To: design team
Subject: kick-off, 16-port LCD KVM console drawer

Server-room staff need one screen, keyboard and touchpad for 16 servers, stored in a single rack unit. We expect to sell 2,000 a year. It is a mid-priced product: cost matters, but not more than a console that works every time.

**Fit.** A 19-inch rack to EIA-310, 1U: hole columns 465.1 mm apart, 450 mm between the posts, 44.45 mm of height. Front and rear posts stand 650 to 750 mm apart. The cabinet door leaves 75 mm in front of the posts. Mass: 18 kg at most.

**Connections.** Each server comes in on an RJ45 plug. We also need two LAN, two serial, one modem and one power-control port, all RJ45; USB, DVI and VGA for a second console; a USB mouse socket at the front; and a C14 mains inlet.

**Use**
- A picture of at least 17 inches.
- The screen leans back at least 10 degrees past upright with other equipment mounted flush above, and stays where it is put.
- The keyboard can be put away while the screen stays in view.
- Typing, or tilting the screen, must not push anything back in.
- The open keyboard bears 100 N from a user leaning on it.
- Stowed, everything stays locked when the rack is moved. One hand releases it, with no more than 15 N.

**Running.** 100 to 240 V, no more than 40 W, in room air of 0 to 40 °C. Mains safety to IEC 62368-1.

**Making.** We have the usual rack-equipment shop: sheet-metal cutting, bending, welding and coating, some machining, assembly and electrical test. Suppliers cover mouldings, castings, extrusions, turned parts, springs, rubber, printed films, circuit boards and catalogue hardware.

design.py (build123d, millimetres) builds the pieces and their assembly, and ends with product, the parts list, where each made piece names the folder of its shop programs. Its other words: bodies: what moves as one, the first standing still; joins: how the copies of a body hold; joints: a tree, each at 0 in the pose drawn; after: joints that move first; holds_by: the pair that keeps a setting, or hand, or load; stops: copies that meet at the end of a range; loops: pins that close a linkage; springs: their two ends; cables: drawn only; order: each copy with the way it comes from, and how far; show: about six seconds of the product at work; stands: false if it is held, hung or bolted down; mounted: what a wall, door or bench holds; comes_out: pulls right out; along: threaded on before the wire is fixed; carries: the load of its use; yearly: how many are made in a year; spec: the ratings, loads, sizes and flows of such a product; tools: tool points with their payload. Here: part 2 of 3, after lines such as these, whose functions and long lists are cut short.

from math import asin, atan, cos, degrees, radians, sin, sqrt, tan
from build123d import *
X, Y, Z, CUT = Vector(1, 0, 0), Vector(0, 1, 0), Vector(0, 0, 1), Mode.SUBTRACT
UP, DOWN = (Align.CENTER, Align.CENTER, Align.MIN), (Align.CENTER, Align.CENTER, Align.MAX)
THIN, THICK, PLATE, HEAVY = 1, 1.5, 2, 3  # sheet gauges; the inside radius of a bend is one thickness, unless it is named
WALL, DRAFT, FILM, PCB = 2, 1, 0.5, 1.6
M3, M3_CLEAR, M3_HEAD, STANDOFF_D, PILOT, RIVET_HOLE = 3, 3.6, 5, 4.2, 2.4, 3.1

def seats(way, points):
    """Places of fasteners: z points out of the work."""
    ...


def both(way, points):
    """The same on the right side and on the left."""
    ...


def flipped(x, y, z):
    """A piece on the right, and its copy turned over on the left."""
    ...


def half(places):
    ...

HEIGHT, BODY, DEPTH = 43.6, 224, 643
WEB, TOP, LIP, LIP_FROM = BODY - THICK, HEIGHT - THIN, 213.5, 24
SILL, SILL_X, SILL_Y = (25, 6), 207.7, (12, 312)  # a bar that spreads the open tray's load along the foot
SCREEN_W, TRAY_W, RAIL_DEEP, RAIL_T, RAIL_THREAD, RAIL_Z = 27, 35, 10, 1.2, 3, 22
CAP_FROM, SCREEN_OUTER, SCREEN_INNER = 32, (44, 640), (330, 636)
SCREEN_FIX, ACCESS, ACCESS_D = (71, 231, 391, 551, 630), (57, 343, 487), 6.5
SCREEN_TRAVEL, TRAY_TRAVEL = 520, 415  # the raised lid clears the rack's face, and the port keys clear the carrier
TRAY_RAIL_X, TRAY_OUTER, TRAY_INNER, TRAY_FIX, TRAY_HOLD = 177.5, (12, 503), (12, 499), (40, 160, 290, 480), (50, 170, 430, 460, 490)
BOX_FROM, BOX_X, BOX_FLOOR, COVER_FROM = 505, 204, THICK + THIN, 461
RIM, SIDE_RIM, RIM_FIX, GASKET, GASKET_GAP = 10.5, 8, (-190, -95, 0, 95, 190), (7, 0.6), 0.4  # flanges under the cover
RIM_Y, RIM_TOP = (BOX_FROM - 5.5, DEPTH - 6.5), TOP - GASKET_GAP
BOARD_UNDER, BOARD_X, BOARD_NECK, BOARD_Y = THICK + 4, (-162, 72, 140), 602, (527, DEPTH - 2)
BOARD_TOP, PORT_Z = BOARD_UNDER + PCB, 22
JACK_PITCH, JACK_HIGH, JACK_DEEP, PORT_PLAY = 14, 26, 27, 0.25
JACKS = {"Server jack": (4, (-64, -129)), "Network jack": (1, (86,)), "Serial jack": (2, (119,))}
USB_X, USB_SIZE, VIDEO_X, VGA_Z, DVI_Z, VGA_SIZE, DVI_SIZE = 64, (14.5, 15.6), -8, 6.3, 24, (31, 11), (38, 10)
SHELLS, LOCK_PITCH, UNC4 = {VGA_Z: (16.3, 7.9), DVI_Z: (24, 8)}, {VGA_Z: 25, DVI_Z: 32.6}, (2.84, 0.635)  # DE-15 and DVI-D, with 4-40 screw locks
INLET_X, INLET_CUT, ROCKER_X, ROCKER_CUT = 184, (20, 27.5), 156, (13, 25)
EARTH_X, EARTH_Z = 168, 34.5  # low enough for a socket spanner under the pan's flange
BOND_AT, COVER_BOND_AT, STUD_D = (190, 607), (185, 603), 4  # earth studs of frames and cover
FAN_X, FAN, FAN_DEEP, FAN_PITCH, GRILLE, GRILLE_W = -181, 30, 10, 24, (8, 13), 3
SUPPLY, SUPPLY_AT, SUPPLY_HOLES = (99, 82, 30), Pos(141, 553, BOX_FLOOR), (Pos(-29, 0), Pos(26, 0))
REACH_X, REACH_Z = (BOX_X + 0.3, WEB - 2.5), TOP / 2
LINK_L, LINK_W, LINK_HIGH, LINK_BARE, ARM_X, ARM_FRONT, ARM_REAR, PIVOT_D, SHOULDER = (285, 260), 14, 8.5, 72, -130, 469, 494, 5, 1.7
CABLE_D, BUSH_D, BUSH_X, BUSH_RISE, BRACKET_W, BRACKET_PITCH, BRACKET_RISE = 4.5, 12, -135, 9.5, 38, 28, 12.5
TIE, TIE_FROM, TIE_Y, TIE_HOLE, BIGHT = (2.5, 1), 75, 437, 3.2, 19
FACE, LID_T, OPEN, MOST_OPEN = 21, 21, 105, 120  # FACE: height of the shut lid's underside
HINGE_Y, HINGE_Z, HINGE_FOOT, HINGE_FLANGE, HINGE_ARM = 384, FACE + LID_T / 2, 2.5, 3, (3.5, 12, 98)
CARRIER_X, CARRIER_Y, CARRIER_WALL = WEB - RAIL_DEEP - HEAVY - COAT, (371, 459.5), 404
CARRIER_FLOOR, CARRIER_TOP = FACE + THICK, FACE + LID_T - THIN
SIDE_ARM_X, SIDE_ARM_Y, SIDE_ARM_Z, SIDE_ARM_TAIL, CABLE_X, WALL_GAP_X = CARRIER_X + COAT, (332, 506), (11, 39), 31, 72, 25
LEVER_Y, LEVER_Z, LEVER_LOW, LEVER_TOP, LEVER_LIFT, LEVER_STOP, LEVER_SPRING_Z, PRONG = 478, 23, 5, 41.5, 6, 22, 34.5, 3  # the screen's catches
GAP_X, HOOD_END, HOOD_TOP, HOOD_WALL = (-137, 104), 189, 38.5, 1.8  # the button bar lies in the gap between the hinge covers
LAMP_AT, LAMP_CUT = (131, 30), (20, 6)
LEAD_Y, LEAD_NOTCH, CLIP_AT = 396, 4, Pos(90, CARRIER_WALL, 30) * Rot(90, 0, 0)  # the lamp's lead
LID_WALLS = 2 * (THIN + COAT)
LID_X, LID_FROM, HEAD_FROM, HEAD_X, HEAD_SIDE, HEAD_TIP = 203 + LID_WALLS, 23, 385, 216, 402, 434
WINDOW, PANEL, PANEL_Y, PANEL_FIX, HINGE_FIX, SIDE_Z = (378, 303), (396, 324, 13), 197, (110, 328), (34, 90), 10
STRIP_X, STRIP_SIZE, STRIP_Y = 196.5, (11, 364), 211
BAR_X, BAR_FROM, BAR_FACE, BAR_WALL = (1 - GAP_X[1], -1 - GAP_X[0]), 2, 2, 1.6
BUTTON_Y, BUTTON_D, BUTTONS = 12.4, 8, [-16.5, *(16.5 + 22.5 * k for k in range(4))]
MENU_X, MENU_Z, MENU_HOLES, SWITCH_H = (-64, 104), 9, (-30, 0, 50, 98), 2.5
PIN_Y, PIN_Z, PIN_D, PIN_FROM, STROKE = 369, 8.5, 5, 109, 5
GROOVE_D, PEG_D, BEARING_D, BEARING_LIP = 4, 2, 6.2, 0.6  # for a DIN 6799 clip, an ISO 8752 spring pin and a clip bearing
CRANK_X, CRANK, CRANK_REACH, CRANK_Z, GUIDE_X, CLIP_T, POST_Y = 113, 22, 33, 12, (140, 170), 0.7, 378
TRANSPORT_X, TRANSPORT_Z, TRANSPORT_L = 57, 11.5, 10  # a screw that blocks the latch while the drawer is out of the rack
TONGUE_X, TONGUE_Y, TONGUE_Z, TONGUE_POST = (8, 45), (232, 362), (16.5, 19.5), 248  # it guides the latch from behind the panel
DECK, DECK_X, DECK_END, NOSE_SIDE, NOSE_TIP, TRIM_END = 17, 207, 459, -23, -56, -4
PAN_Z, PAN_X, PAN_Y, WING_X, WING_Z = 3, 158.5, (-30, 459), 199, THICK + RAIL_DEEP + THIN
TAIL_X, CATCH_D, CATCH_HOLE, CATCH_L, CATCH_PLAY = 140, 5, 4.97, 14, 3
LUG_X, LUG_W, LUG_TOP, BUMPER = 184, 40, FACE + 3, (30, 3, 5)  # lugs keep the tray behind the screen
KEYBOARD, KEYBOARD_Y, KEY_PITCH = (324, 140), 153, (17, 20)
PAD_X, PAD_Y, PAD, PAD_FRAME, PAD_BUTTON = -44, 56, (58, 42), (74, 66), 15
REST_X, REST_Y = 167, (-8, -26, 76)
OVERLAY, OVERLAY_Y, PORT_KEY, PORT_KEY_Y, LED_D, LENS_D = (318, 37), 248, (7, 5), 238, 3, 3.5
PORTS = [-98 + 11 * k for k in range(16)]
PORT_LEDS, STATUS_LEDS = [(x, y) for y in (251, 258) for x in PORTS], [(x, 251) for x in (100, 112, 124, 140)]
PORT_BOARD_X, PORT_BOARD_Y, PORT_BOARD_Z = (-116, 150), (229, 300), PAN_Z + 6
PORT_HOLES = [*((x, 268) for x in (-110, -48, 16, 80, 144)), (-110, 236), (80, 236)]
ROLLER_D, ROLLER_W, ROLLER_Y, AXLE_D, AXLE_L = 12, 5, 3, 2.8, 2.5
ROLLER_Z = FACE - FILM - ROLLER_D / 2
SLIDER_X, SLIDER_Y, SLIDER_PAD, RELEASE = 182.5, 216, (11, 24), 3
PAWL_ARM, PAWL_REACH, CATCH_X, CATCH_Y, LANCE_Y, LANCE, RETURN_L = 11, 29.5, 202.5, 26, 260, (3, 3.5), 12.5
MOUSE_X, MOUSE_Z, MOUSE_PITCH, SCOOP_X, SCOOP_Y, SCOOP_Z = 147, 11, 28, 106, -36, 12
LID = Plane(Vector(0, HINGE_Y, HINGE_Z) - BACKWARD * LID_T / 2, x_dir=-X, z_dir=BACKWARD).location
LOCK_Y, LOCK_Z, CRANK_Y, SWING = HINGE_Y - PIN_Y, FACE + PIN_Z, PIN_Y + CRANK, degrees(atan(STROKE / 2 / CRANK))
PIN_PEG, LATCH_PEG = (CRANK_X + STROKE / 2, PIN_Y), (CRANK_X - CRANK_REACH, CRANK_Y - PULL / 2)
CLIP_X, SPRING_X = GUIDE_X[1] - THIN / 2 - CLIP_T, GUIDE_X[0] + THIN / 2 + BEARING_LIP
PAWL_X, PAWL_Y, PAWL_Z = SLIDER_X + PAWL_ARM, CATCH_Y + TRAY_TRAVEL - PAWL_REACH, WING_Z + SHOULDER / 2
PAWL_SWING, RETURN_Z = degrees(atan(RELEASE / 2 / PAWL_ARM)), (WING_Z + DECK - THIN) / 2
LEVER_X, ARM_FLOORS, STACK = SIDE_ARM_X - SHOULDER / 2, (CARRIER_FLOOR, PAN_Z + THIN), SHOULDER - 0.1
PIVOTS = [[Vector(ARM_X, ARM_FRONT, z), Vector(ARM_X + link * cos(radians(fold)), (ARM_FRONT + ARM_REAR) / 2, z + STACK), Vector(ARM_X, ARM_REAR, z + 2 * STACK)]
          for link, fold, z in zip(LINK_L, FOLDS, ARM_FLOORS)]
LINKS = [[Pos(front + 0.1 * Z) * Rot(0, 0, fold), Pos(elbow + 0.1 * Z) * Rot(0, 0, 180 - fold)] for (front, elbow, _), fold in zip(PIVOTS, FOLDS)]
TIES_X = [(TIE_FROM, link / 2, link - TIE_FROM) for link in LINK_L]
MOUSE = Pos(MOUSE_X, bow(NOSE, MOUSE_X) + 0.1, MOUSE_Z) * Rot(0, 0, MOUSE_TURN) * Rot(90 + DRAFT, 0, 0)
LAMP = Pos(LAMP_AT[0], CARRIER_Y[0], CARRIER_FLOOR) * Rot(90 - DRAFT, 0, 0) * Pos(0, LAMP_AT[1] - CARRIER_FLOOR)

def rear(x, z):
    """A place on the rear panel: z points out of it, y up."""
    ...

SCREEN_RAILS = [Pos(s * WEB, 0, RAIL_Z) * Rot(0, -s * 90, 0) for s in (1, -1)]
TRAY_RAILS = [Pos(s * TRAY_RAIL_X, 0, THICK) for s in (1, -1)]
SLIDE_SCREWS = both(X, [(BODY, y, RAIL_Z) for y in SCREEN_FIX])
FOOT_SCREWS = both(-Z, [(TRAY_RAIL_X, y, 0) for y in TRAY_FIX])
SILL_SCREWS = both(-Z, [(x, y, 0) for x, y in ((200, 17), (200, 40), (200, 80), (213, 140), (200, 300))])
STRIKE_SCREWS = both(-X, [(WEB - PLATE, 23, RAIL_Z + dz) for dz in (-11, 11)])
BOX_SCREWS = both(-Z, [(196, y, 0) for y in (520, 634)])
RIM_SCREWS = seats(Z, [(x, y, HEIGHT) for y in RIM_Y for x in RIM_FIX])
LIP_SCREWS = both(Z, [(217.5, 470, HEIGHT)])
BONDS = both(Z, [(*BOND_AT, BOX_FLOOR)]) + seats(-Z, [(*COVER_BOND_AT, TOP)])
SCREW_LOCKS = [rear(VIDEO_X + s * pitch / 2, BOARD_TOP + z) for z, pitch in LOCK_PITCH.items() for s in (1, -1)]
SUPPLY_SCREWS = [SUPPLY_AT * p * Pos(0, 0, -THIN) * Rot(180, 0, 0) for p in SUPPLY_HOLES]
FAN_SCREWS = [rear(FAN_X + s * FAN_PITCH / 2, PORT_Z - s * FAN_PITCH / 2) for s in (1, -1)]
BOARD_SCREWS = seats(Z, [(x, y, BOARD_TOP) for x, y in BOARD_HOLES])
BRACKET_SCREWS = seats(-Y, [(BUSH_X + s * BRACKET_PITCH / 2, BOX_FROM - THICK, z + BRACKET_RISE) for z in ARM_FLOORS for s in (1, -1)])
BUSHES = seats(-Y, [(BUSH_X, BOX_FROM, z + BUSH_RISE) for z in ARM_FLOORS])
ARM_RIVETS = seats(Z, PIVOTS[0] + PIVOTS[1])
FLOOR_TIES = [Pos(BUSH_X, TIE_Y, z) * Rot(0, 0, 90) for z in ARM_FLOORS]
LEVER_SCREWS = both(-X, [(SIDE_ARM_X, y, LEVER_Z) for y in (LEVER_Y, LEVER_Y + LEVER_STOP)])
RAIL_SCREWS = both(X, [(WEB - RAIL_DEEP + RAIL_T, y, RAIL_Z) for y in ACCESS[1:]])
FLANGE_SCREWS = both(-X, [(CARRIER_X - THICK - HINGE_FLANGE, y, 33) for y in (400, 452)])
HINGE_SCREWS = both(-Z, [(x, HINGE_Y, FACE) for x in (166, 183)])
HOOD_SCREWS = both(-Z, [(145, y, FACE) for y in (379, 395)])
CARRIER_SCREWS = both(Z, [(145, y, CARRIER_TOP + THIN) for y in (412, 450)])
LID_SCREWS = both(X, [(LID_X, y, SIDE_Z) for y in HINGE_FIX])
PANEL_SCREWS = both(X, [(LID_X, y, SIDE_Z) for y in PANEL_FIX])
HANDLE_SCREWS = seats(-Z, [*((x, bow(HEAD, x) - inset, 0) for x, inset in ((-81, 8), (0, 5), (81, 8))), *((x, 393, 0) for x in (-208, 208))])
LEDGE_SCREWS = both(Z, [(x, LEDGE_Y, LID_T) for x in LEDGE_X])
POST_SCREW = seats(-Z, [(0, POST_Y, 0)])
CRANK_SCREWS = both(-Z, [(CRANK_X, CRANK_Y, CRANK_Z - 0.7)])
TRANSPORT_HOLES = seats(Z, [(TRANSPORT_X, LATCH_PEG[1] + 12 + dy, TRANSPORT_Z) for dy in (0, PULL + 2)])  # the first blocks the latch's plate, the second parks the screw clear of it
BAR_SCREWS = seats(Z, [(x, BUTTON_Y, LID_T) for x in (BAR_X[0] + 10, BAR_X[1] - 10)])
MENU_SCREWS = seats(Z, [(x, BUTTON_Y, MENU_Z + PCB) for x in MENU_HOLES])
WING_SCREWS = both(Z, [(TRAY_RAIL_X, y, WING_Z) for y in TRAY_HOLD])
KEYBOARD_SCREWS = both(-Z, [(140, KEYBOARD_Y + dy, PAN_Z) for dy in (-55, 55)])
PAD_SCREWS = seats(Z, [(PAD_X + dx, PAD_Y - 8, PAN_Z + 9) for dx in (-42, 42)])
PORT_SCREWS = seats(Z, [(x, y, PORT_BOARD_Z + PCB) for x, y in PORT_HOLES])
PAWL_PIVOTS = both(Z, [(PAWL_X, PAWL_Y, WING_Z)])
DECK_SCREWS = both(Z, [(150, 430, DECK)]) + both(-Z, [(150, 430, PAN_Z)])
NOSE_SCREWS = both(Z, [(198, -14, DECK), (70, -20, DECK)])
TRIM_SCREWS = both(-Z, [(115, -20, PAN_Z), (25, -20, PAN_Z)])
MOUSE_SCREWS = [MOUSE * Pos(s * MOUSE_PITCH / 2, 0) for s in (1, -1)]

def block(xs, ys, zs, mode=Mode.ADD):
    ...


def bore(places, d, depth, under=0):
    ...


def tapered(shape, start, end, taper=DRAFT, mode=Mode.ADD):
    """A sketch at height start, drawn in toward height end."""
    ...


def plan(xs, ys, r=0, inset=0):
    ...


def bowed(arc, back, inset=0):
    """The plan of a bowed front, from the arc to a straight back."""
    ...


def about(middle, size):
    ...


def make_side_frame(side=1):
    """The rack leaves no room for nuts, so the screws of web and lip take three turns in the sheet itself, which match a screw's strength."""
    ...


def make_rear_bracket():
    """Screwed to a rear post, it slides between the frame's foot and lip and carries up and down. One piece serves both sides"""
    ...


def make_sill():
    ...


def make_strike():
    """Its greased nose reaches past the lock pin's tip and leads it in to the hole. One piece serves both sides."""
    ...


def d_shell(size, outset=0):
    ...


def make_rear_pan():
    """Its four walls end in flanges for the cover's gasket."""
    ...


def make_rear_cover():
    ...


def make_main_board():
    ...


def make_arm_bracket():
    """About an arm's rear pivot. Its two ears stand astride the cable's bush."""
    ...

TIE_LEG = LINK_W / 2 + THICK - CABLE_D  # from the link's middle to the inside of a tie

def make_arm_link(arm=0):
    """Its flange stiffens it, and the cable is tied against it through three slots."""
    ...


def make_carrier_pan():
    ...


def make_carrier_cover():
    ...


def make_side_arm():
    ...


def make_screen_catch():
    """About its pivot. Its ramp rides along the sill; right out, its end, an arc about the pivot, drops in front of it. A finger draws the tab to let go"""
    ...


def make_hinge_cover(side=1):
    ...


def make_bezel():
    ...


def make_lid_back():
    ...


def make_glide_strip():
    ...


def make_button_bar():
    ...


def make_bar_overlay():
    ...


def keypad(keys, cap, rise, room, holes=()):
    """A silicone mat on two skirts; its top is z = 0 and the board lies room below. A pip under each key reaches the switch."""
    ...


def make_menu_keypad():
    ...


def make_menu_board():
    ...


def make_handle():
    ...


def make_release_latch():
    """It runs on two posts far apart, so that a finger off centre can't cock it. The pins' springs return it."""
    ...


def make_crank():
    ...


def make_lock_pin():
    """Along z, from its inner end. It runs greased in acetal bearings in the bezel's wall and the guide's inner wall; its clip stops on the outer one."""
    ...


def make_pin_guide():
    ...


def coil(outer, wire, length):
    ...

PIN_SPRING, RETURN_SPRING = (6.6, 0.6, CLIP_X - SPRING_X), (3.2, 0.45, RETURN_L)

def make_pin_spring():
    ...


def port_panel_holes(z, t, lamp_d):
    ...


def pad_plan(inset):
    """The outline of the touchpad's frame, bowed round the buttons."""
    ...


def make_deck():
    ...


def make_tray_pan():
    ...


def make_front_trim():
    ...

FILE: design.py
def make_palm_rest():
    with BuildPart() as rest:
        with BuildSketch() as outline:
            add(bowed((REST_X, *REST_Y[:2]), REST_Y[2]))
            add(pad_plan(-0.5), mode=CUT)
            fillet(outline.vertices(), 1)
        extrude(amount=FILM, dir=Z)
    return rest.part

def make_pad_frame():
    with BuildPart() as frame:
        extrude(pad_plan(0), amount=1.3, dir=Z)
        chamfer(frame.edges().group_by(Axis.Z)[-1], 0.6)
        extrude(pad_plan(1.7), amount=THIN, dir=-Z)
        extrude(plan(about(PAD_X, PAD[0]), about(PAD_Y, PAD[1]), 1), amount=2, both=True, mode=CUT)
        extrude(button_plan(-0.3), amount=2, both=True, mode=CUT)
    return frame.part


def button_plan(inset):
    back = PAD_Y - PAD[1] / 2 - 3
    return bowed((PAD[0] / 2 + 2, back - PAD_BUTTON + 4, back - PAD_BUTTON), back, inset).moved(Pos(PAD_X, 0))


def make_port_overlay():
    with BuildPart() as overlay:
        extrude(plan(about(0, OVERLAY[0]), about(OVERLAY_Y, OVERLAY[1]), 2), amount=FILM)
        port_panel_holes(FILM, FILM, LENS_D + 0.3)
    return overlay.part


def make_port_keypad():
    return keypad(PORTS, plan(about(0, PORT_KEY[0]), about(0, PORT_KEY[1]), 1), 2.4, DECK - THIN - PORT_BOARD_Z - PCB)


def make_port_board():
    with BuildPart() as board:
        with BuildSketch():
            add(plan(PORT_BOARD_X, PORT_BOARD_Y, 2))
            with Locations(*PORT_HOLES):
                Circle(1.6, mode=CUT)
        extrude(amount=PCB)
    return board.part


def make_roller():
    with BuildPart() as roller:
        Cylinder(ROLLER_D / 2, ROLLER_W)
        chamfer(roller.edges().filter_by(GeomType.CIRCLE), 0.5)
        Cylinder(AXLE_D / 2, ROLLER_W + 2 * AXLE_L)
    return roller.part


SLIDER_Z, PAWL_PEG_Y = (WING_Z + 0.15, DECK - THIN - 0.35), PAWL_Y + RELEASE / 2


def make_slider():
    """Thumb pad and link in one; its peg turns the pawl."""
    low, top = SLIDER_Z
    with BuildPart() as slider:
        block(about(0, 9), (SLIDER_Y, PAWL_Y - 10), SLIDER_Z)
        block(about(0, 9), (PAWL_Y - 10, PAWL_PEG_Y + 4), (WING_Z + SHOULDER + 0.1, top))
        block(about(0, SLIDER_PAD[0] + 4), about(SLIDER_Y, SLIDER_PAD[1] + 4 * RELEASE), SLIDER_Z)
        with Locations((0, PAWL_PEG_Y, low)):
            Cylinder(1.5, top - low, align=UP)
        tapered(plan(about(0, SLIDER_PAD[0]), about(SLIDER_Y, SLIDER_PAD[1]), 0.5), top, DECK + 1.5)
        tapered(plan(about(0, SLIDER_PAD[0] - 4), about(SLIDER_Y, SLIDER_PAD[1] - 4), 0.5), low, DECK - 0.5, mode=CUT)
        with Locations((0, SLIDER_Y, DECK + 1.5)), GridLocations(0, 3.5, 1, 6):
            Box(SLIDER_PAD[0] - 2, 1.5, 0.6, align=UP)  # grip ribs
        block(about(0, RETURN_SPRING[0] + 0.4), (LANCE_Y - 1.5, LANCE_Y + THIN / 2 + RETURN_L), SLIDER_Z, CUT)
    return slider.part


def make_pawl():
    """Its flank rides over the catch pin; its end, an arc about the pivot, then stands against it."""
    reach = Vector(CATCH_X - PAWL_X, PAWL_REACH).length - CATCH_D / 2 - CATCH_PLAY
    with BuildPart() as pawl:
        with BuildSketch():
            Polygon((5, 0), (12, reach), (2, reach + 1), (-4, 2), align=None)
            Circle(reach, mode=Mode.INTERSECT)
            with PolarLocations(PAWL_ARM / 2, 1, 180 - PAWL_SWING):
                SlotCenterToCenter(PAWL_ARM, 10.4)
            with PolarLocations(PAWL_ARM, 1, 180 - PAWL_SWING):
                SlotCenterToCenter(1, 3.2, mode=CUT)
            Circle(PIVOT_D / 2 + 0.1, mode=CUT)
        extrude(amount=THICK / 2, both=True)
    return pawl.part

def make_return_spring():
    return coil(*RETURN_SPRING)


# Bought units
def ball_rows(apart, z, span, mode=Mode.ADD):
    """Two rows of balls, or the grooves that they run in."""
    with Locations(*[Pos(s * apart / 2, sum(span) / 2, z) * Rot(90, 0, 0) for s in (1, -1)]):
        Cylinder(1.15 if mode == CUT else 1.1, span[1] - span[0], mode=mode)


def rail_tabs(zs, *ends):
    for y in ends:
        block((4, 7), (y - 2, y), zs)


def outer_rail(wide, span, travel=0, holes=(), access=()):
    """Of a three-member ball slide, along y with its back on z = 0. Each further member runs half the travel between two tabs."""
    with BuildPart() as rail:
        block(about(0, wide), span, (0, RAIL_DEEP - 1.5))
        fillet(rail.edges().filter_by(Axis.Y).group_by(Axis.Z)[0], RAIL_T)
        block(about(0, wide - 2 * RAIL_T), span, (RAIL_T, RAIL_DEEP), CUT)
        ball_rows(wide - 3.2, 6, span)
        if travel:
            rail_tabs((RAIL_T, 3.4), span[1], span[1] - 4 - travel / 2)
            with Locations(*[(0, y) for y in holes]):
                Cylinder(2.3, RAIL_THREAD, align=UP)  # drawn, tapped collars
            bore(seats(-Z, [(0, y, 0) for y in holes]), M3, RAIL_THREAD)
        if access:
            bore(seats(-Z, [(0, y, 0) for y in access]), ACCESS_D, RAIL_T)
    return rail.part

def middle_rail(wide, outer, travel, access=()):
    span = outer[0], outer[1] - 2
    with BuildPart() as rail:
        block(about(0, wide - 4), span, (3.8, RAIL_DEEP - RAIL_T))
        block(about(0, wide - 7.2), span, (4.8, RAIL_DEEP), CUT)
        ball_rows(wide - 3.2, 6, span, CUT)
        ball_rows(wide - 8, 7, span)
        rail_tabs((1.6, 3.8), span[1])
        rail_tabs((4.8, 6.8), span[1], span[1] - 4 - travel / 2)
        if access:
            bore(seats(-Z, [(0, y, 0) for y in access]), ACCESS_D, 5)
    return rail.part


def inner_rail(wide, span, holes, d):
    with BuildPart() as rail:
        block(about(0, wide - 8.8), span, (5.1, RAIL_DEEP))
        block(about(0, wide - 12), span, (0, RAIL_DEEP - RAIL_T), CUT)
        ball_rows(wide - 8, 7, span, CUT)
        rail_tabs((5.2, RAIL_DEEP), span[1])
        if d == M3:
            with Locations(*[(0, y, RAIL_DEEP) for y in holes]):
                Cylinder(2.3, RAIL_THREAD, align=DOWN)
        bore(seats(Z, [(0, y, RAIL_DEEP) for y in holes]), d, RAIL_THREAD)
    return rail.part


def make_hinge_foot(side=1):
    """Its flange takes the torque straight into the side arm. A pad stops the shut lid."""
    top, wall = CARRIER_FLOOR + HINGE_FOOT, CARRIER_X - THICK
    with BuildPart() as foot:
        block((156, wall), (HINGE_Y - 10, HINGE_Y + 16), (CARRIER_FLOOR, top))
        block((wall - HINGE_FLANGE, wall), (HINGE_Y - 10, CARRIER_Y[1] - 2), (CARRIER_FLOOR, SIDE_ARM_Z[1]))
        chamfer(foot.edges().filter_by(Axis.Y).group_by(Axis.X)[-1].sort_by(Axis.Z)[0], THICK)
        block((LID_X - 6, wall - HINGE_FLANGE), (HINGE_Y - 10, HINGE_Y - 7), (top, HINGE_Z - HINGE_ARM[1] / 2 - 0.05))
        block((160, HOOD_END), about(HINGE_Y, 8), (top, HINGE_Z))
        with Locations(*seats(X, [(160, HINGE_Y, HINGE_Z)])):
            Cylinder(5, HOOD_END - 160, align=UP)
        bore(seats(X, [(HOOD_END, HINGE_Y, HINGE_Z)]), 6, 25)
        bore(half(HINGE_SCREWS), M3, 5, THICK)
        bore(half(FLANGE_SCREWS), M3_CLEAR, HINGE_FLANGE)
    return foot.part if side > 0 else foot.part.mirror(Plane.YZ)


def make_hinge_arm(side=1):
    """In the lid's frame. Its heel meets the foot when the lid is right open."""
    (thick, wide, long), x, drop = HINGE_ARM, LID_X - LID_WALLS, HINGE_Z - CARRIER_FLOOR - HINGE_FOOT
    with BuildPart() as arm:
        with BuildSketch(Plane.YZ.offset(x).shift_origin((x, 0, LID_T / 2))):
            with Locations((long / 2, 0)):
                SlotCenterToCenter(long, wide)
            with Locations(Rot(0, 0, -MOST_OPEN)):
                Polygon((0, 0), (-6, 0), (-8, -drop), (-3, -drop), align=None)
        extrude(amount=-thick)
        with Locations(*seats(X, [(x, 0, LID_T / 2)])):
            Cylinder(3, x - HOOD_END + 24, align=DOWN)
        bore(half(LID_SCREWS), M3, thick, LID_WALLS)
    return arm.part if side < 0 else arm.part.mirror(Plane.YZ)


def make_panel():
    with BuildPart() as panel:
        block(about(0, PANEL[0]), about(PANEL_Y, PANEL[1]), (THIN, THIN + PANEL[2]))
        bore(PANEL_SCREWS, M3, 5, LID_X - PANEL[0] / 2)
    return panel.part


KEY_ROWS = [[1.25, 1, 1, 1, 4.75, 1, 1, 1, 1, 1, 1, 1, 1, 1], [2.25, *[1] * 10, 1.75, *[1] * 5], [1.75, *[1] * 11, 2.25, *[1] * 4],
            [1.5, *[1] * 12, 1.5, *[1] * 4], [*[1] * 13, 2, *[1] * 4], [1] * 19]


def make_keyboard():
    (wide, deep), (across, along) = KEYBOARD, KEY_PITCH
    with BuildPart() as keyboard:
        block(about(0, wide + 3), about(KEYBOARD_Y, deep + 6), (DECK - 4, DECK - THIN))
        block(about(0, wide - 14), about(KEYBOARD_Y, deep + 6), (PAN_Z + THIN, DECK - 4))
        block(about(0, wide), about(KEYBOARD_Y, deep), (DECK - 2.5, DECK), CUT)
        block(about(0, wide - 0.6), (KEYBOARD_Y + deep / 2 - 18, KEYBOARD_Y + deep / 2 - 0.3), (DECK - 2.5, DECK))
        with BuildSketch(Plane.XY.offset(DECK - 2.5)):
            for r, row in enumerate(KEY_ROWS):
                for k, units in enumerate(row):
                    with Locations(((sum(row[:k]) + units / 2 - sum(row) / 2) * across, KEYBOARD_Y - deep / 2 + (r + 0.55) * along)):
                        Rectangle(units * across - 1.2, along - 1.5)
        extrude(amount=3.5, taper=20)
        bore(KEYBOARD_SCREWS, M3, 5, THIN)
    return keyboard.part


def make_touchpad():
    top = PAD_SCREWS[0].position.Z
    with BuildPart() as pad:
        block(about(PAD_X, 92), (PAD_Y - PAD[1] / 2 - 20, PAD_Y + PAD[1] / 2), (top - THIN, top))
        tapered(plan(about(PAD_X, PAD[0]), about(PAD_Y, PAD[1]), 1, 0.3), top, DECK + 0.4, 0)
        bore(PAD_SCREWS, M3_CLEAR, THIN)
    return pad.part


def make_pad_buttons():
    with BuildPart() as buttons:
        tapered(button_plan(0), PAD_SCREWS[0].position.Z, DECK + 1.8, 0)
        fillet(buttons.edges().group_by(Axis.Z)[-1], 0.8)
        block(about(PAD_X, 0.8), (0, PAD_Y), (DECK - 2, DECK + 2), CUT)
    return buttons.part


def shielded(wide, high, deep):
    """A socket's shield, whose spring fingers bear in the panel's cut-out."""
    Box(wide, high, deep, align=DOWN)
    with Locations((0, 0, -THIN / 2)):
        Box(wide + 2 * PORT_PLAY, high - 8, 0.8)
        Box(wide - 8, high + 2 * PORT_PLAY, 0.8)


def make_jack(columns):
    """Two rows of RJ45 jacks, IEC 60603-7, their latches outward; the face is z = 0."""
    with BuildPart() as jack:
        shielded(columns * JACK_PITCH + 3, JACK_HIGH, JACK_DEEP)
        for x in [(k - (columns - 1) / 2) * JACK_PITCH for k in range(columns)]:
            for s in (1, -1):
                block(about(x, 11.9), (s * 2.2, s * 9), (-11.2, 0), CUT)
                block(about(x, 6.3), (s * 9, s * 10.6), (-11.2, 0), CUT)
                block(about(x, 4.06), (s * 9, s * 12.2), (-2.4, 0), CUT)
                block(about(x, 6.3), (s * 9, s * 12.2), (-11.2, -2.4), CUT)
    return jack.part


def usb_mouth(y):
    """USB type A."""
    block(about(0, 12.5), about(y, 5.1), (-9, 0), CUT)
    block(about(0, 11.1), (y + 0.1, y + 1.9), (-9, -0.6))


def make_console_usb():
    with BuildPart() as usb:
        shielded(*USB_SIZE, 17)
        usb_mouth(4.2)
        usb_mouth(-4.2)
    return usb.part


def make_mouse_socket():
    with BuildPart() as usb:
        Box(13.5, 6.1, 18, align=DOWN)
        block(about(0, MOUSE_PITCH + 7), about(0, 7), (-WALL - 4.3, -WALL - 0.3))
        usb_mouth(0)
        bore([Pos(s * MOUSE_PITCH / 2, 0) for s in (1, -1)], M3, 7)
    return usb.part


def lock_seats(height):
    return [Pos(s * LOCK_PITCH[height] / 2, 0, -THIN) for s in (1, -1)]


def video_socket(size, height, pins):
    """DE-15 or DVI-D. Its flange lies behind the panel, where two screw locks clamp it."""
    with BuildPart() as socket:
        block(about(0, size[0]), (-height, size[1] / 2), (-14, -THIN))
        if height > VGA_Z:  # the upper one stands astride the lower
            block(about(0, VGA_SIZE[0]), (-height, VGA_Z + VGA_SIZE[1] / 2 - height), (-14, 0), CUT)
        with BuildSketch(Plane.XY.offset(-THIN)):
            add(d_shell(SHELLS[height]))
            with GridLocations(*pins):
                Circle(0.5, mode=CUT)
        extrude(amount=6)
        bore(lock_seats(height), UNC4[0], 6)
    return socket.part


def snap_in(rim, cut, deep, panel=THIN):
    """Body of a part that snaps into a panel at z = 0."""
    Box(*rim, 2, align=UP)
    Box(cut[0] - 0.3, cut[1] - 0.3, deep, align=DOWN)
    with BuildSketch(Plane.YZ) as barbs:
        Polygon((cut[1] / 2 - 0.2, -panel - 0.1), (cut[1] / 2 - 0.2, -panel - 5), (cut[1] / 2 + 0.5, -panel - 0.1), align=None)
        mirror(about=Plane.YZ)
    extrude(barbs.sketch, amount=3, both=True)


INLET_PINS, ROCKER_TABS = [(-2, -7), (-2, 7), (2, 0)], [(x, y) for x in (-3.5, 3.5) for y in (-6, 4)]


def make_inlet():
    """IEC 60320 C14, upright."""
    with BuildPart() as inlet:
        snap_in((24, 31), INLET_CUT, 17)
        with BuildSketch(Plane.XY.offset(2)):
            Polygon((-8.15, -12.15), (3.3, -12.15), (8.15, -7.3), (8.15, 7.3), (3.3, 12.15), (-8.15, 12.15), align=None)
        extrude(amount=-17, mode=CUT)
        for x, y in INLET_PINS:
            block(about(x, 4), about(y, 2), (-15, -3 if y else 0))
            block(about(x, 6.3), about(y, 0.8), (-25, -17))
    return inlet.part


def make_switch_body():
    with BuildPart() as body:
        snap_in((15, 28), ROCKER_CUT, 16)
        Box(10.4, 21, 12, mode=CUT)
        bore(seats(X, [(6, 0, 1)]), 1.3, 12)
        for x, y in ROCKER_TABS:
            block(about(x, 0.8), about(y, 4.8), (-23, -16))
        block(about(0, 1), about(0, 22), (-23, -16))  # a wall parts the poles
    return body.part


def make_rocker():
    with BuildPart() as rocker:
        with BuildSketch(Plane.YZ):
            Circle(10)
            Polygon((0, 1.4), (-10, 2.8), (-10, -2), (10, -2), (10, 2.8), align=None, mode=Mode.INTERSECT)
        extrude(amount=5, both=True)
        Cylinder(0.6, 11.8, rotation=(0, 90, 0))
    return rocker.part


def make_lamp():
    with BuildPart() as lamp:
        snap_in((LAMP_CUT[0] + 2, LAMP_CUT[1] + 2), LAMP_CUT, 9, HOOD_WALL)
    return lamp.part


def make_supply():
    long, wide, high = SUPPLY
    with BuildPart() as supply:
        Box(*SUPPLY, align=UP)
        block((-long / 2, 17 - long / 2), about(0, wide), (17, high), CUT)
        with Locations((8 - long / 2, 0, 17)), GridLocations(0, 9.5, 1, 5):
            Cylinder(3.3, 2.5, align=UP)  # terminals
        with Locations((8, 0, high)), GridLocations(8, 8, 8, 8):
            Cylinder(2.5, 2, mode=CUT)
        bore([p * Rot(180, 0, 0) for p in SUPPLY_HOLES], M3, 5)
    return supply.part


def make_fan_frame():
    with BuildPart() as frame:
        with BuildSketch():
            RectangleRounded(FAN, FAN, 2.5)
            Circle(FAN / 2 - 1.2, mode=CUT)
            with GridLocations(FAN_PITCH, FAN_PITCH, 2, 2):
                Circle(1.6, mode=CUT)
        extrude(amount=-FAN_DEEP)
        Cylinder(6, 1.5, align=DOWN)
        with PolarLocations(0, 2, 45, 180):
            Box(FAN - 2, 1.5, 1.5, align=DOWN)
        Cylinder(1.5, FAN_DEEP - 2, align=DOWN)
    return frame.part


def make_fan_rotor():
    with BuildPart() as rotor:
        with Locations((0, 0, -FAN_DEEP / 2 - 0.7)):
            Cylinder(6, FAN_DEEP - 2.4)
            with PolarLocations(9, 7):
                Box(8, 7, 0.8, rotation=(40, 0, 0))
        Cylinder(1.53, FAN_DEEP - 1.95, align=DOWN, mode=CUT)
    return rotor.part


def turned(*profile):
    with BuildPart() as part:
        with BuildSketch(Plane.XZ):
            Polygon(*profile, align=None)
        revolve(axis=Axis.Z)
    return part.part


def screw(profile, recess):
    with BuildPart() as part:
        add(turned(*profile))
        with Locations((0, 0, profile[0][1])):
            Box(recess, 0.7, 1.6, mode=CUT)
            Box(0.7, recess, 1.6, mode=CUT)
    return part.part


def flat_screw(length):
    return screw([(0, 0), (M3_HEAD / 2, 0), (M3 / 2, -1), (M3 / 2, 0.3 - length), (M3 / 2 - 0.3, -length), (0, -length)], 2.6)


def pan_screw(d, length, head, high):
    return screw([(0, high), (0.3 * head, high), (head / 2, 0.4 * high), (head / 2, 0), (d / 2, 0), (d / 2, 0.12 * d - length), (0.38 * d, -length), (0, -length)], 0.9 * d)


def rivet(shoulder, sheet):
    """A shoulder rivet as set, in a sheet below z = 0."""
    top, tail = shoulder + 1.2, -sheet - 0.7
    return turned((0, top), (4.5, top), (4.5, shoulder), (PIVOT_D / 2, shoulder), (PIVOT_D / 2, 0), (RIVET_HOLE / 2, 0), (RIVET_HOLE / 2, -sheet), (2.2, -sheet), (2.2, tail), (0, tail))


def make_shoulder_screw():
    top = SHOULDER + 1.2
    return screw([(0, top), (4.5, top), (4.5, SHOULDER), (PIVOT_D / 2, SHOULDER), (PIVOT_D / 2, 0), (M3 / 2, 0), (M3 / 2, -2.1), (M3 / 2 - 0.3, -2.4), (0, -2.4)], 3)


def dowel(d, length):
    return turned((0, 0), (d / 2, 0), (d / 2, length), (0, length))


def ring(outer, inner, high):
    return coil(outer, (outer - inner) / 2, high)


def hexagon(flats, high, d, stud=0):
    with BuildPart() as part:
        with BuildSketch():
            RegularPolygon(flats / 2, 6, major_radius=False)
        extrude(amount=high)
        bore([Pos(0, 0, high)], d, high - (1 if stud else 0))
        if stud:
            Cylinder(d / 2, stud, align=DOWN)
    return part.part


def make_spring_pin():
    with BuildPart() as pin:
        add(ring(PEG_D, PEG_D - 0.8, 10))
        block(about(0, 0.24), (0, PEG_D), (0, 10), CUT)
    return pin.part


def make_clip():
    with BuildPart() as clip:
        add(ring(9, GROOVE_D, CLIP_T))
        block((-5, 0), about(0, 3.3), (0, CLIP_T), CUT)
    return clip.part


def make_earth_tag():
    with BuildPart() as tag:
        add(ring(8, 4.3, 0.8))
        block((3, 14), about(0, 3.4), (0, 0.8))
        block((7, 14), about(0, 3.4), (0, 3))
    return tag.part


def cable_clip(d):
    """For a cable along x, whose middle lies 1 + d / 2 above the pad."""
    with BuildPart() as clip:
        Box(10, 12, 1, align=UP)
        Box(6, d + 2, d + 2, align=UP)
        block(about(0, 6), about(0, d), (1, 1 + d), CUT)
    return clip.part


def cable_tie(*inside):
    """Drawn shut round these corners, across a cable along x; its head lies on the first."""
    with BuildPart() as tie:
        with BuildSketch(Plane.YZ):
            room = Polygon(*inside, align=None)
            offset(amount=TIE[1])
            with Locations(Vector(inside[0]) + (0, 2)):
                Rectangle(4.5, 3)
            add(room, mode=CUT)
        extrude(amount=TIE[0] / 2, both=True)
    return tie.part


def make_arm_tie():
    outer = -LINK_W / 2 - 2 * THICK
    return cable_tie((outer + THICK, LINK_HIGH), (outer, LINK_HIGH), (outer, 0), (-TIE_LEG, 0), (-TIE_LEG, THICK + 0.7 * CABLE_D))


def make_floor_tie():
    r = CABLE_D / 2
    return cable_tie((0, CABLE_D), (-r, 1.7 * r), (-r, -THICK), (r, -THICK), (r, 1.7 * r))


def clip_in(bore_d, hole, flange, lip, tail):
    """A slit bush that snaps into thin sheet below z = 0."""
    r, end = hole / 2, -THIN - tail
    with BuildPart() as bush:
        add(turned((bore_d / 2, lip), (flange / 2, lip), (flange / 2, 0), (r, 0), (r, -THIN), (r + 0.3, -THIN), (r - 0.1, end), (bore_d / 2, end)))
        block((0, flange), about(0, 2), (end, lip), CUT)
    return bush.part


def gasket(long, holes=()):
    """Conductive foam tape as it is when free; the cover squeezes it by a third."""
    with BuildPart() as tape:
        Box(long, *GASKET, align=UP)
        if holes:
            bore([Pos(x, 0, GASKET[1]) for x in holes], M3_CLEAR, GASKET[1])
    return tape.part


def make_light_pipe():
    r, rib = LED_D / 2 - 0.1, LED_D / 2 + 0.08
    return turned((0, FILM), (LENS_D / 2 - 0.3, FILM), (LENS_D / 2, 0), (rib, 0), (rib, -THIN), (r, -2 * THIN), (r, -5), (0, -5))


def make_clinch_nut():
    return turned((M3 / 2, 1.5), (3.15, 1.5), (3.15, 0), (STANDOFF_D / 2, 0), (STANDOFF_D / 2, -0.9), (M3 / 2, -0.9))


def make_bumper():
    with BuildPart() as bumper:
        Box(*BUMPER, align=DOWN)
    return bumper.part


def under(places, depth):
    return [p * Pos(0, 0, -depth) for p in places]


def lidded(places):
    return [LID * p for p in places]


def laid(places, piece):
    return [p * piece for p in places]


PIN_AXES = [LID * Plane((0, PIN_Y, PIN_Z), x_dir=Z, z_dir=X * s).location for s in (1, -1)]
PIN_BEARINGS = under(PIN_AXES, -GUIDE_X[0] - THIN / 2) + under(PIN_AXES, -LID_X)
EARTH = rear(EARTH_X, EARTH_Z)  # earths the pan; frames and cover have studs of their own, and lid and tray carry 12 V and 5 V only
EARTH_TAGS = [EARTH * Pos(0, 0, -THIN - z) * Rot(180, 0, 90) for z in (0, 4)]  # the inlet's earth under its own nut, then the supply's
BOND_TAGS = [p * Pos(0, 0, 0.5) * Rot(0, 0, turn) for p, turn in zip(BONDS[::2], (180, 0))]  # the cover's earth lead
EARTH_NUTS = under(EARTH_TAGS + BOND_TAGS, -0.8) + under(BONDS[1:2], -0.5)
FAN_AT = rear(FAN_X, PORT_Z) * Pos(0, 0, -THIN)
BOX_STANDOFFS = [p * Rot(180, 0, 0) for p in under(BOX_SCREWS, THICK)]
CLINCH_NUTS = [p * Rot(180, 0, 0) for p in under(BRACKET_SCREWS, THICK + THIN) + under(RIM_SCREWS, HEIGHT - RIM_TOP + THIN)]
ARM_TIES = [link * Pos(x, 0) for links, xs in zip(LINKS, TIES_X) for link in links for x in xs]
CLAMP_D, CLAMPS = 4.6, [Pos(WALL_GAP_X, 417, CARRIER_FLOOR) * Rot(0, 0, 90), LID * Pos(-CABLE_X, LID_FROM + 6.5, LID_T - THIN) * Rot(180, 0, 90)]
JACK_AT = {name: [rear(x, BOARD_TOP + JACK_HIGH / 2) for x in xs] for name, (_, xs) in JACKS.items()}

if __name__ == "__main__":
    flat = {n: flat_screw(n) for n in (4, 5, 6, 8)}
    pan4, pan5, pan6 = (pan_screw(M3, n, 5.6, 2.4) for n in (4, 5, 6))
    tapping = pan_screw(2.9, 6.5, 5.5, 2.4)
    standoff, stud4 = {n: ring(STANDOFF_D, M3, n) for n in (4, 6, 8, 20)}, dowel(STUD_D, 8)
    assembly = Compound(children=[
        Location() * make_side_frame(1),  # Right frame
        Location() * make_side_frame(-1),  # Left frame

        *laid(flipped(0, 0, REACH_Z), make_rear_bracket()),  # Rear bracket
        *laid(flipped(WEB, 0, RAIL_Z), make_strike()),  # Strike
        *laid(STRIKE_SCREWS, flat[4]),  # Strike screw
        *laid(flipped(SILL_X, 0, THICK + SILL[1] / 2), make_sill()),  # Sill
        *laid(SILL_SCREWS, flat[6]),  # Sill screw

        *laid(both(Z, [(CATCH_X, CATCH_Y, THICK)]), dowel(CATCH_D, CATCH_L)),  # Catch pin
        *laid(SCREEN_RAILS, outer_rail(SCREEN_W, SCREEN_OUTER, SCREEN_TRAVEL, SCREEN_FIX, ACCESS)),  # Screen outer rail
        *laid(SCREEN_RAILS, outer_rail(SCREEN_W, (CAP_FROM, SCREEN_OUTER[0]))),  # Screen rail cap
        *laid(SCREEN_RAILS, middle_rail(SCREEN_W, SCREEN_OUTER, SCREEN_TRAVEL, ACCESS)),  # Screen middle rail
        *laid(SCREEN_RAILS, inner_rail(SCREEN_W, SCREEN_INNER, ACCESS[1:], M3_CLEAR)),  # Screen inner rail
        *laid(TRAY_RAILS, outer_rail(TRAY_W, TRAY_OUTER, TRAY_TRAVEL, TRAY_FIX)),  # Tray outer rail
        *laid(TRAY_RAILS, middle_rail(TRAY_W, TRAY_OUTER, TRAY_TRAVEL)),  # Tray middle rail
        *laid(TRAY_RAILS, inner_rail(TRAY_W, TRAY_INNER, TRAY_HOLD, M3)),  # Tray inner rail
        *laid(SLIDE_SCREWS + FOOT_SCREWS, flat[5]),  # Slide screw
        Location() * make_rear_pan(),  # Rear pan
        *laid(BOX_STANDOFFS, standoff[4]),  # Box standoff
        *laid(BOX_SCREWS, flat[5]),  # Box screw
        *laid(CLINCH_NUTS, make_clinch_nut()),  # Clinch nut
        *laid([Pos(0, y, RIM_TOP) for y in RIM_Y], gasket(2 * BOX_X - 4 * THIN, RIM_FIX)),  # Long gasket
        *laid([Pos(s * (BOX_X + SIDE_RIM - GASKET[0] / 2), (BOX_FROM + DEPTH) / 2, RIM_TOP) * Rot(0, 0, 90) for s in (1, -1)], gasket(DEPTH - BOX_FROM - 4 * THIN)),  # Side gasket
        Location() * make_rear_cover(),  # Rear cover
        *laid(RIM_SCREWS + LIP_SCREWS, flat[5]),  # Cover screw
        *laid(under(BOARD_SCREWS, PCB + 4), standoff[4]),  # Board standoff
        Pos(0, 0, BOARD_UNDER) * make_main_board(),  # Main board
        *laid(BOARD_SCREWS, pan5),  # Board screw
        *laid(JACK_AT["Server jack"], make_jack(4)),  # Server jack
        *laid(JACK_AT["Network jack"], make_jack(1)),  # Network jack
        *laid(JACK_AT["Serial jack"], make_jack(2)),  # Serial jack
        rear(USB_X, BOARD_TOP + USB_SIZE[1] / 2) * make_console_usb(),  # Console USB socket
        rear(VIDEO_X, BOARD_TOP + VGA_Z) * video_socket(VGA_SIZE, VGA_Z, (2.3, 2, 5, 3)),  # VGA socket
        rear(VIDEO_X, BOARD_TOP + DVI_Z) * video_socket(DVI_SIZE, DVI_Z, (1.9, 1.9, 8, 3)),  # DVI socket
        *laid(SCREW_LOCKS, hexagon(4.75, 4.8, UNC4[0], 6)),  # Screw lock
        rear(INLET_X, PORT_Z) * make_inlet(),  # Mains inlet
        rear(ROCKER_X, PORT_Z) * make_switch_body(),  # Mains switch
        rear(ROCKER_X, PORT_Z) * Pos(0, 0, 1) * Rot(8, 0, 0) * make_rocker(),  # Rocker
        EARTH * pan_screw(4, 10, 7.6, 2.2),  # Earth screw
        *laid(under(BONDS[:2], BOX_FLOOR) + under(BONDS[2:], THIN), stud4),  # Earth stud
        *laid(BONDS, ring(8, 4.3, 0.5)),  # Toothed washer
        *laid(EARTH_TAGS + BOND_TAGS, make_earth_tag()),  # Earth tag
        *laid(EARTH_NUTS, hexagon(7, 3.2, 4)),  # Earth nut
        SUPPLY_AT * make_supply(),  # Power supply
        *laid(SUPPLY_SCREWS, flat[5]),  # Supply screw
        FAN_AT * make_fan_frame(),  # Fan frame
        FAN_AT * make_fan_rotor(),  # Fan rotor
        *laid(FAN_SCREWS, pan_screw(M3, 16, 5.6, 2.4)),  # Fan screw
        *laid([p * Rot(180, 0, 0) for p in under(FAN_SCREWS, THIN + FAN_DEEP)], hexagon(5.5, 4, M3)),  # Fan nut
        *laid(BUSHES, clip_in(CABLE_D, BUSH_D, BUSH_D + 2, 1.5, 7)),  # Strain relief bush
        *laid([Pos(arm[2] + 0.1 * Z) for arm in PIVOTS], make_arm_bracket()),  # Arm bracket
        *laid(BRACKET_SCREWS, pan5),  # Bracket screw
        *laid(LINKS[0], make_arm_link(0)),  # Arm link
        *laid(LINKS[1], make_arm_link(1)),  # Tray link
        *laid(under(ARM_RIVETS, -STACK), ring(10, 5.3, 0.5)),  # Wave washer
        *laid(ARM_RIVETS[:3] + ARM_RIVETS[4:], rivet(SHOULDER + 0.4, THICK)),  # Arm rivet
        ARM_RIVETS[3] * rivet(SHOULDER + 0.4, THIN),  # Tray rivet
        *laid(ARM_TIES, make_arm_tie()),  # Arm tie
        *laid(FLOOR_TIES, make_floor_tie()),  # Floor tie
        *laid(CLAMPS, cable_clip(CLAMP_D)),  # Cable clamp
        Location() * make_carrier_pan(),  # Carrier pan
        *laid([Pos(s * (SIDE_ARM_X + HEAVY / 2), 0, 0) for s in (1, -1)], make_side_arm()),  # Side arm
        *laid([Pos(s * LEVER_X, LEVER_Y, LEVER_Z) for s in (1, -1)], make_screen_catch()),  # Screen catch
        *laid(LEVER_SCREWS, make_shoulder_screw()),  # Catch screw
        *laid(FLANGE_SCREWS, pan_screw(M3, 8, 5.7, 1.65)),  # Flange screw
        *laid(RAIL_SCREWS, pan_screw(M3, 4, 5.7, 1.65)),  # Side arm screw
        *laid(under(CARRIER_SCREWS, LID_T), standoff[20]),  # Carrier standoff
        Location() * make_carrier_cover(),  # Carrier cover
        *laid(CARRIER_SCREWS, flat[6]),  # Carrier screw
        Location() * make_hinge_foot(1),  # Right hinge foot
        Location() * make_hinge_foot(-1),  # Left hinge foot
        LID * make_hinge_arm(1),  # Right hinge arm
        LID * make_hinge_arm(-1),  # Left hinge arm
        *laid(HINGE_SCREWS, flat[5]),  # Hinge screw
        Location() * make_hinge_cover(1),  # Right hinge cover
        Location() * make_hinge_cover(-1),  # Left hinge cover
        *laid(HOOD_SCREWS, flat[8]),  # Hinge cover screw
        LAMP * make_lamp(),  # Keyboard lamp
        CLIP_AT * cable_clip(3),  # Cable clip
        LID * make_bezel(),  # Bezel
        LID * make_lid_back(),  # Lid back
        LID * make_panel(),  # LCD panel
        *laid(lidded(under(PANEL_SCREWS, LID_X - PANEL[0] / 2)), hexagon(5.5, 5, M3, 4)),  # Panel standoff
        *laid(lidded(PANEL_SCREWS + LID_SCREWS + POST_SCREW), flat[5]),  # Lid screw
        LID * Pos(0, POST_Y, LID_T) * Rot(180, 0, 0) * standoff[20],  # Latch post
        LID * Pos(0, TONGUE_POST, LID_T) * Rot(180, 0, 0) * standoff[6],  # Tongue post
        *laid([LID * Pos(s * STRIP_X, STRIP_Y, -FILM) for s in (1, -1)], make_glide_strip()),  # Glide strip
        LID * make_button_bar(),  # Button bar
        LID * Pos(0, 0, BAR_FACE - FILM) * make_bar_overlay(),  # Bar overlay
        LID * Pos(0, BUTTON_Y, BAR_FACE + BAR_WALL) * Rot(180, 0, 0) * make_menu_keypad(),  # Menu keypad
        LID * Pos(0, BUTTON_Y, MENU_Z + PCB) * Rot(180, 0, 0) * make_menu_board(),  # Menu board
        *laid(lidded(MENU_SCREWS), pan_screw(2.2, 6.5, 4.2, 1.8)),  # Menu screw
        *laid(lidded(BAR_SCREWS), flat[8]),  # Bar screw
        LID * make_handle(),  # Handle
        *laid(lidded(HANDLE_SCREWS + LEDGE_SCREWS), flat[8]),  # Handle screw
        LID * TRANSPORT_HOLES[1] * pan_screw(M3, TRANSPORT_L, 5.6, 2.4),  # Transport screw
        LID * make_release_latch(),  # Release latch
        *laid([LID * p * Rot(0, 0, SWING) for p in flipped(CRANK_X, CRANK_Y, CRANK_Z + THICK / 2)], make_crank()),  # Crank
        *laid(lidded(under(CRANK_SCREWS, 0.5)), ring(7, 3.2, 0.5)),  # Crank washer
        *laid(lidded(CRANK_SCREWS), tapping),  # Crank screw
        *laid(under(PIN_AXES, -PIN_FROM), make_lock_pin()),  # Lock pin
        *laid(lidded(both(Z, [(*PIN_PEG, PIN_Z - PIN_D / 2)])), make_spring_pin()),  # Pin peg
        *laid(under(PIN_AXES, -CLIP_X), make_clip()),  # Pin clip
        *laid(under(PIN_AXES, -SPRING_X), make_pin_spring()),  # Pin spring
        *laid([LID * Pos(s * sum(GUIDE_X) / 2, PIN_Y) for s in (1, -1)], make_pin_guide()),  # Pin guide
        *laid(PIN_BEARINGS, clip_in(PIN_D + 0.1, BEARING_D, 8, BEARING_LIP, 1)),  # Pin bearing
        Location() * make_tray_pan(),  # Tray pan
        *laid(WING_SCREWS, pan4),  # Wing screw
        Location() * make_deck(),  # Deck
        *laid([Pos(s * LUG_X, DECK_END + THIN + BUMPER[1] / 2, LUG_TOP) for s in (1, -1)], make_bumper()),  # Bumper
        *laid(seats(Z, [(x, y, DECK) for x, y in PORT_LEDS + STATUS_LEDS]), make_light_pipe()),  # Light pipe
        *laid(under(half(DECK_SCREWS), DECK - PAN_Z - THIN), hexagon(5.5, 12, M3)),  # Deck standoff
        *laid(DECK_SCREWS, flat[6]),  # Deck screw
        Location() * make_front_trim(),  # Front trim
        *laid(TRIM_SCREWS + NOSE_SCREWS, flat[8]),  # Trim screw
        MOUSE * make_mouse_socket(),  # Mouse socket

        *laid(under(MOUSE_SCREWS, 0.15), flat[6]),  # Mouse socket screw
        Location() * make_keyboard(),  # Keyboard
        *laid(KEYBOARD_SCREWS, flat[5]),  # Keyboard screw
        Location() * make_touchpad(),  # Touchpad
        Location() * make_pad_buttons(),  # Touchpad buttons
        *laid(under(PAD_SCREWS, 9), standoff[8]),  # Touchpad standoff
        *laid(PAD_SCREWS, pan5),  # Touchpad screw
        Pos(0, 0, DECK) * make_pad_frame(),  # Touchpad frame
        Pos(0, 0, DECK) * make_palm_rest(),  # Palm rest
        Pos(0, 0, DECK) * make_port_overlay(),  # Port overlay
        Pos(0, PORT_KEY_Y, DECK - THIN) * make_port_keypad(),  # Port keypad
        Pos(0, 0, PORT_BOARD_Z) * make_port_board(),  # Port board

        *laid(under(PORT_SCREWS, PCB + 6), standoff[6]),  # Port standoff
        *laid(PORT_SCREWS, pan6),  # Port screw
        *laid(both(X, [(STRIP_X, ROLLER_Y, ROLLER_Z)]), make_roller()),  # Roller
        *laid([Pos(s * SLIDER_X, 0, 0) for s in (1, -1)], make_slider()),  # Slider
        *laid(flipped(PAWL_X, PAWL_Y, PAWL_Z), make_pawl()),  # Pawl
        *laid(PAWL_PIVOTS, rivet(SHOULDER, THIN)),  # Pawl rivet
        *laid(both(Y, [(SLIDER_X, LANCE_Y + THIN / 2, RETURN_Z)]) + both(Y, [(LEVER_X, CARRIER_Y[1], LEVER_SPRING_Z)]), make_return_spring()),  # Return spring
    ])


def each(name, count=2, first=1):
    return [f"{name}-{k}" for k in range(first, first + (count if isinstance(count, int) else len(count)))]


def made(name, material, finish, **more):
    return {name: {"folder": name.lower().replace(" ", "_"), "material": material, "finish": finish, **more}}


def bought(name, finish, material, grams, **more):
    return {"bought": name, "finish": finish, "material": material, "grams": grams, **more}


def tapped(places, depth, start=0, d=M3, pitch=0.5):
    return [{"male": False, "d": d, "pitch": pitch, "from": (p * Pos(0, 0, -start)).position, "to": (p * Pos(0, 0, -start - depth)).position} for p in places]


def stud(start, end, pitch=0.5, d=M3):
    return [{"male": True, "d": d, "pitch": pitch, "from": [0, 0, -start], "to": [0, 0, -end]}]


def flat_head(length, finish="blackened steel"):
    return bought(f"countersunk screw M3 x {length}, cross recess, small head 5, with locking patch", finish, "steel", 0.05 * length + 0.05, threads=stud(1, length))


def in_lid(x, y, z):
    return (LID * Pos(x, y, z)).position


def put(copies, way, travel=20):
    return {"put": [copies] if isinstance(copies, str) else copies, "from": way, "travel": travel}


def sideways(copies, way, travel=20):
    """The first half from one side, the rest from the other."""
    return [put(half(copies), way, travel), put(copies[len(copies) // 2:], -way, travel)]


def wire(d, colour, *through):
    return {"d": d, "finish": f"{colour} plastic", "through": [list(p) for p in through]}


def in_box(d, colour, *through):
    return wire(d, colour, *[("frame", *p) for p in through])


def clamped(body, k, way):
    return body, (CLAMPS[k] * Pos(0, 0, 1 + CLAMP_D / 2)).position, way


def over_arm(arm, plug, front, back, body):
    """A cable's way from the main board to its tie on a moving body. It hangs free round each pivot, in bends of four diameters or more at any travel."""
    (first, elbow, last), rise = PIVOTS[arm], 7 * Z
    ties = [[(name, (link * Pos(x, -TIE_LEG - CABLE_D / 2, THICK + CABLE_D / 2)).position, way) for x in TIES_X[arm][::-1]] for name, link, way in zip((front, back), LINKS[arm], (-X, X))]
    return [("frame", (*plug, BOARD_TOP), Z), ("frame", BUSHES[arm].position, -Y), (back, last + rise - Z + BIGHT * (X - 0.75 * Y), X), *ties[1],
            (back, elbow + rise + BIGHT * (Y - X), X), (front, elbow + rise, -Y), (front, elbow + rise - BIGHT * (X + Y), -X), *ties[0],
            (body, first + rise, -X - Y), (body, FLOOR_TIES[arm].position + CABLE_D / 2 * Z, -Y)]


def drawn_out(name, travel):
    return dict.fromkeys((f"right {name} rail", f"left {name} rail", name), travel / 2)


def telescope(name, body, z, travel, after):
    """A pair of three-member slides: each middle rail makes half the travel, and the inner rails the other half."""
    right, left, _ = drawn_out(name, travel)
    return [{"name": joint, "type": "slide", "on": on, "moves": moves, "at": [0, HINGE_Y, z], "axis": -Y, "range": [0, travel / 2], "after": after | first}
            for joint, on, moves, first in ((right, "frame", right, {name: 0}), (left, "frame", left, {right: travel / 2, name: 0}), (name, right, body, {right: travel / 2, left: travel / 2}))]


def arm_steps(link, rivets, arm):
    """Two links and a bracket, each under a wave washer and a rivet."""
    sheets = [*each(link), f"Arm bracket-{arm + 1}"]
    return [put(copy, Z) for step in zip(sheets, each("Wave washer", 3, 3 * arm + 1), rivets) for copy in step]


def tied(*copies):
    return {"put": list(copies), "in_place": "tied"}


STEEL, STRONG, GALVANISED, PLASTIC, ZINC = "steel DC01", "structural steel S355", "galvanised steel DX51D", "PC-ABS V0", "zinc steel"
NAVY, SLATE, COAL, BLACK = "#364158 paint", "#71809a paint", "#2b2f3a paint", "#23252b plastic"
SCREEN_SLIDE = f"three-member ball slide {SCREEN_W} x {SCREEN_OUTER[1] - SCREEN_OUTER[0]}, short inner rail, opens {SCREEN_TRAVEL}, 25 kg a pair"
TRAY_SLIDE = f"three-member ball slide {TRAY_W} x {TRAY_OUTER[1] - TRAY_OUTER[0]}, opens {TRAY_TRAVEL}, 45 kg a pair upright and 11 kg lying flat"
HINGE, FAN_UNIT, PAD_UNIT = "torque hinge 6 N m with end stops, ", "axial fan 30 x 30 x 10 with tacho lead, 12 V 1 W, 7 m3/h", "USB touchpad with two buttons, 5 V 0.1 W"
SWITCH, VIDEO = "rocker switch 28 x 15, 2-pole, 250 V 6 A", "stacked socket DVI-D over DE-15, board mount"
PLASTIC_SCREW = bought("countersunk thread-forming screw 3 x 8 for plastics", "blackened steel", "steel", 0.4, threads=stud(1, 8, -1.1))
HANDS = (("right", 1, 1), ("left", -1, 2))  # side, sign of x, copy
INLET_TABS, SWITCH_TABS = ([(rear(x0, PORT_Z) * Pos(x, y, -deep)).position for x, y in tabs] for x0, tabs, deep in ((INLET_X, INLET_PINS, 25), (ROCKER_X, ROCKER_TABS, 23)))
TERMINALS = [(SUPPLY_AT * Pos(8 - SUPPLY[0] / 2, 9.5 * k, 19.5)).position for k in (2, 1, 0, -1, -2)]  # live, neutral, earth, minus, plus
EARTH_ENDS = [(p * Pos(14, 0, 1.5)).position for p in EARTH_TAGS + BOND_TAGS]
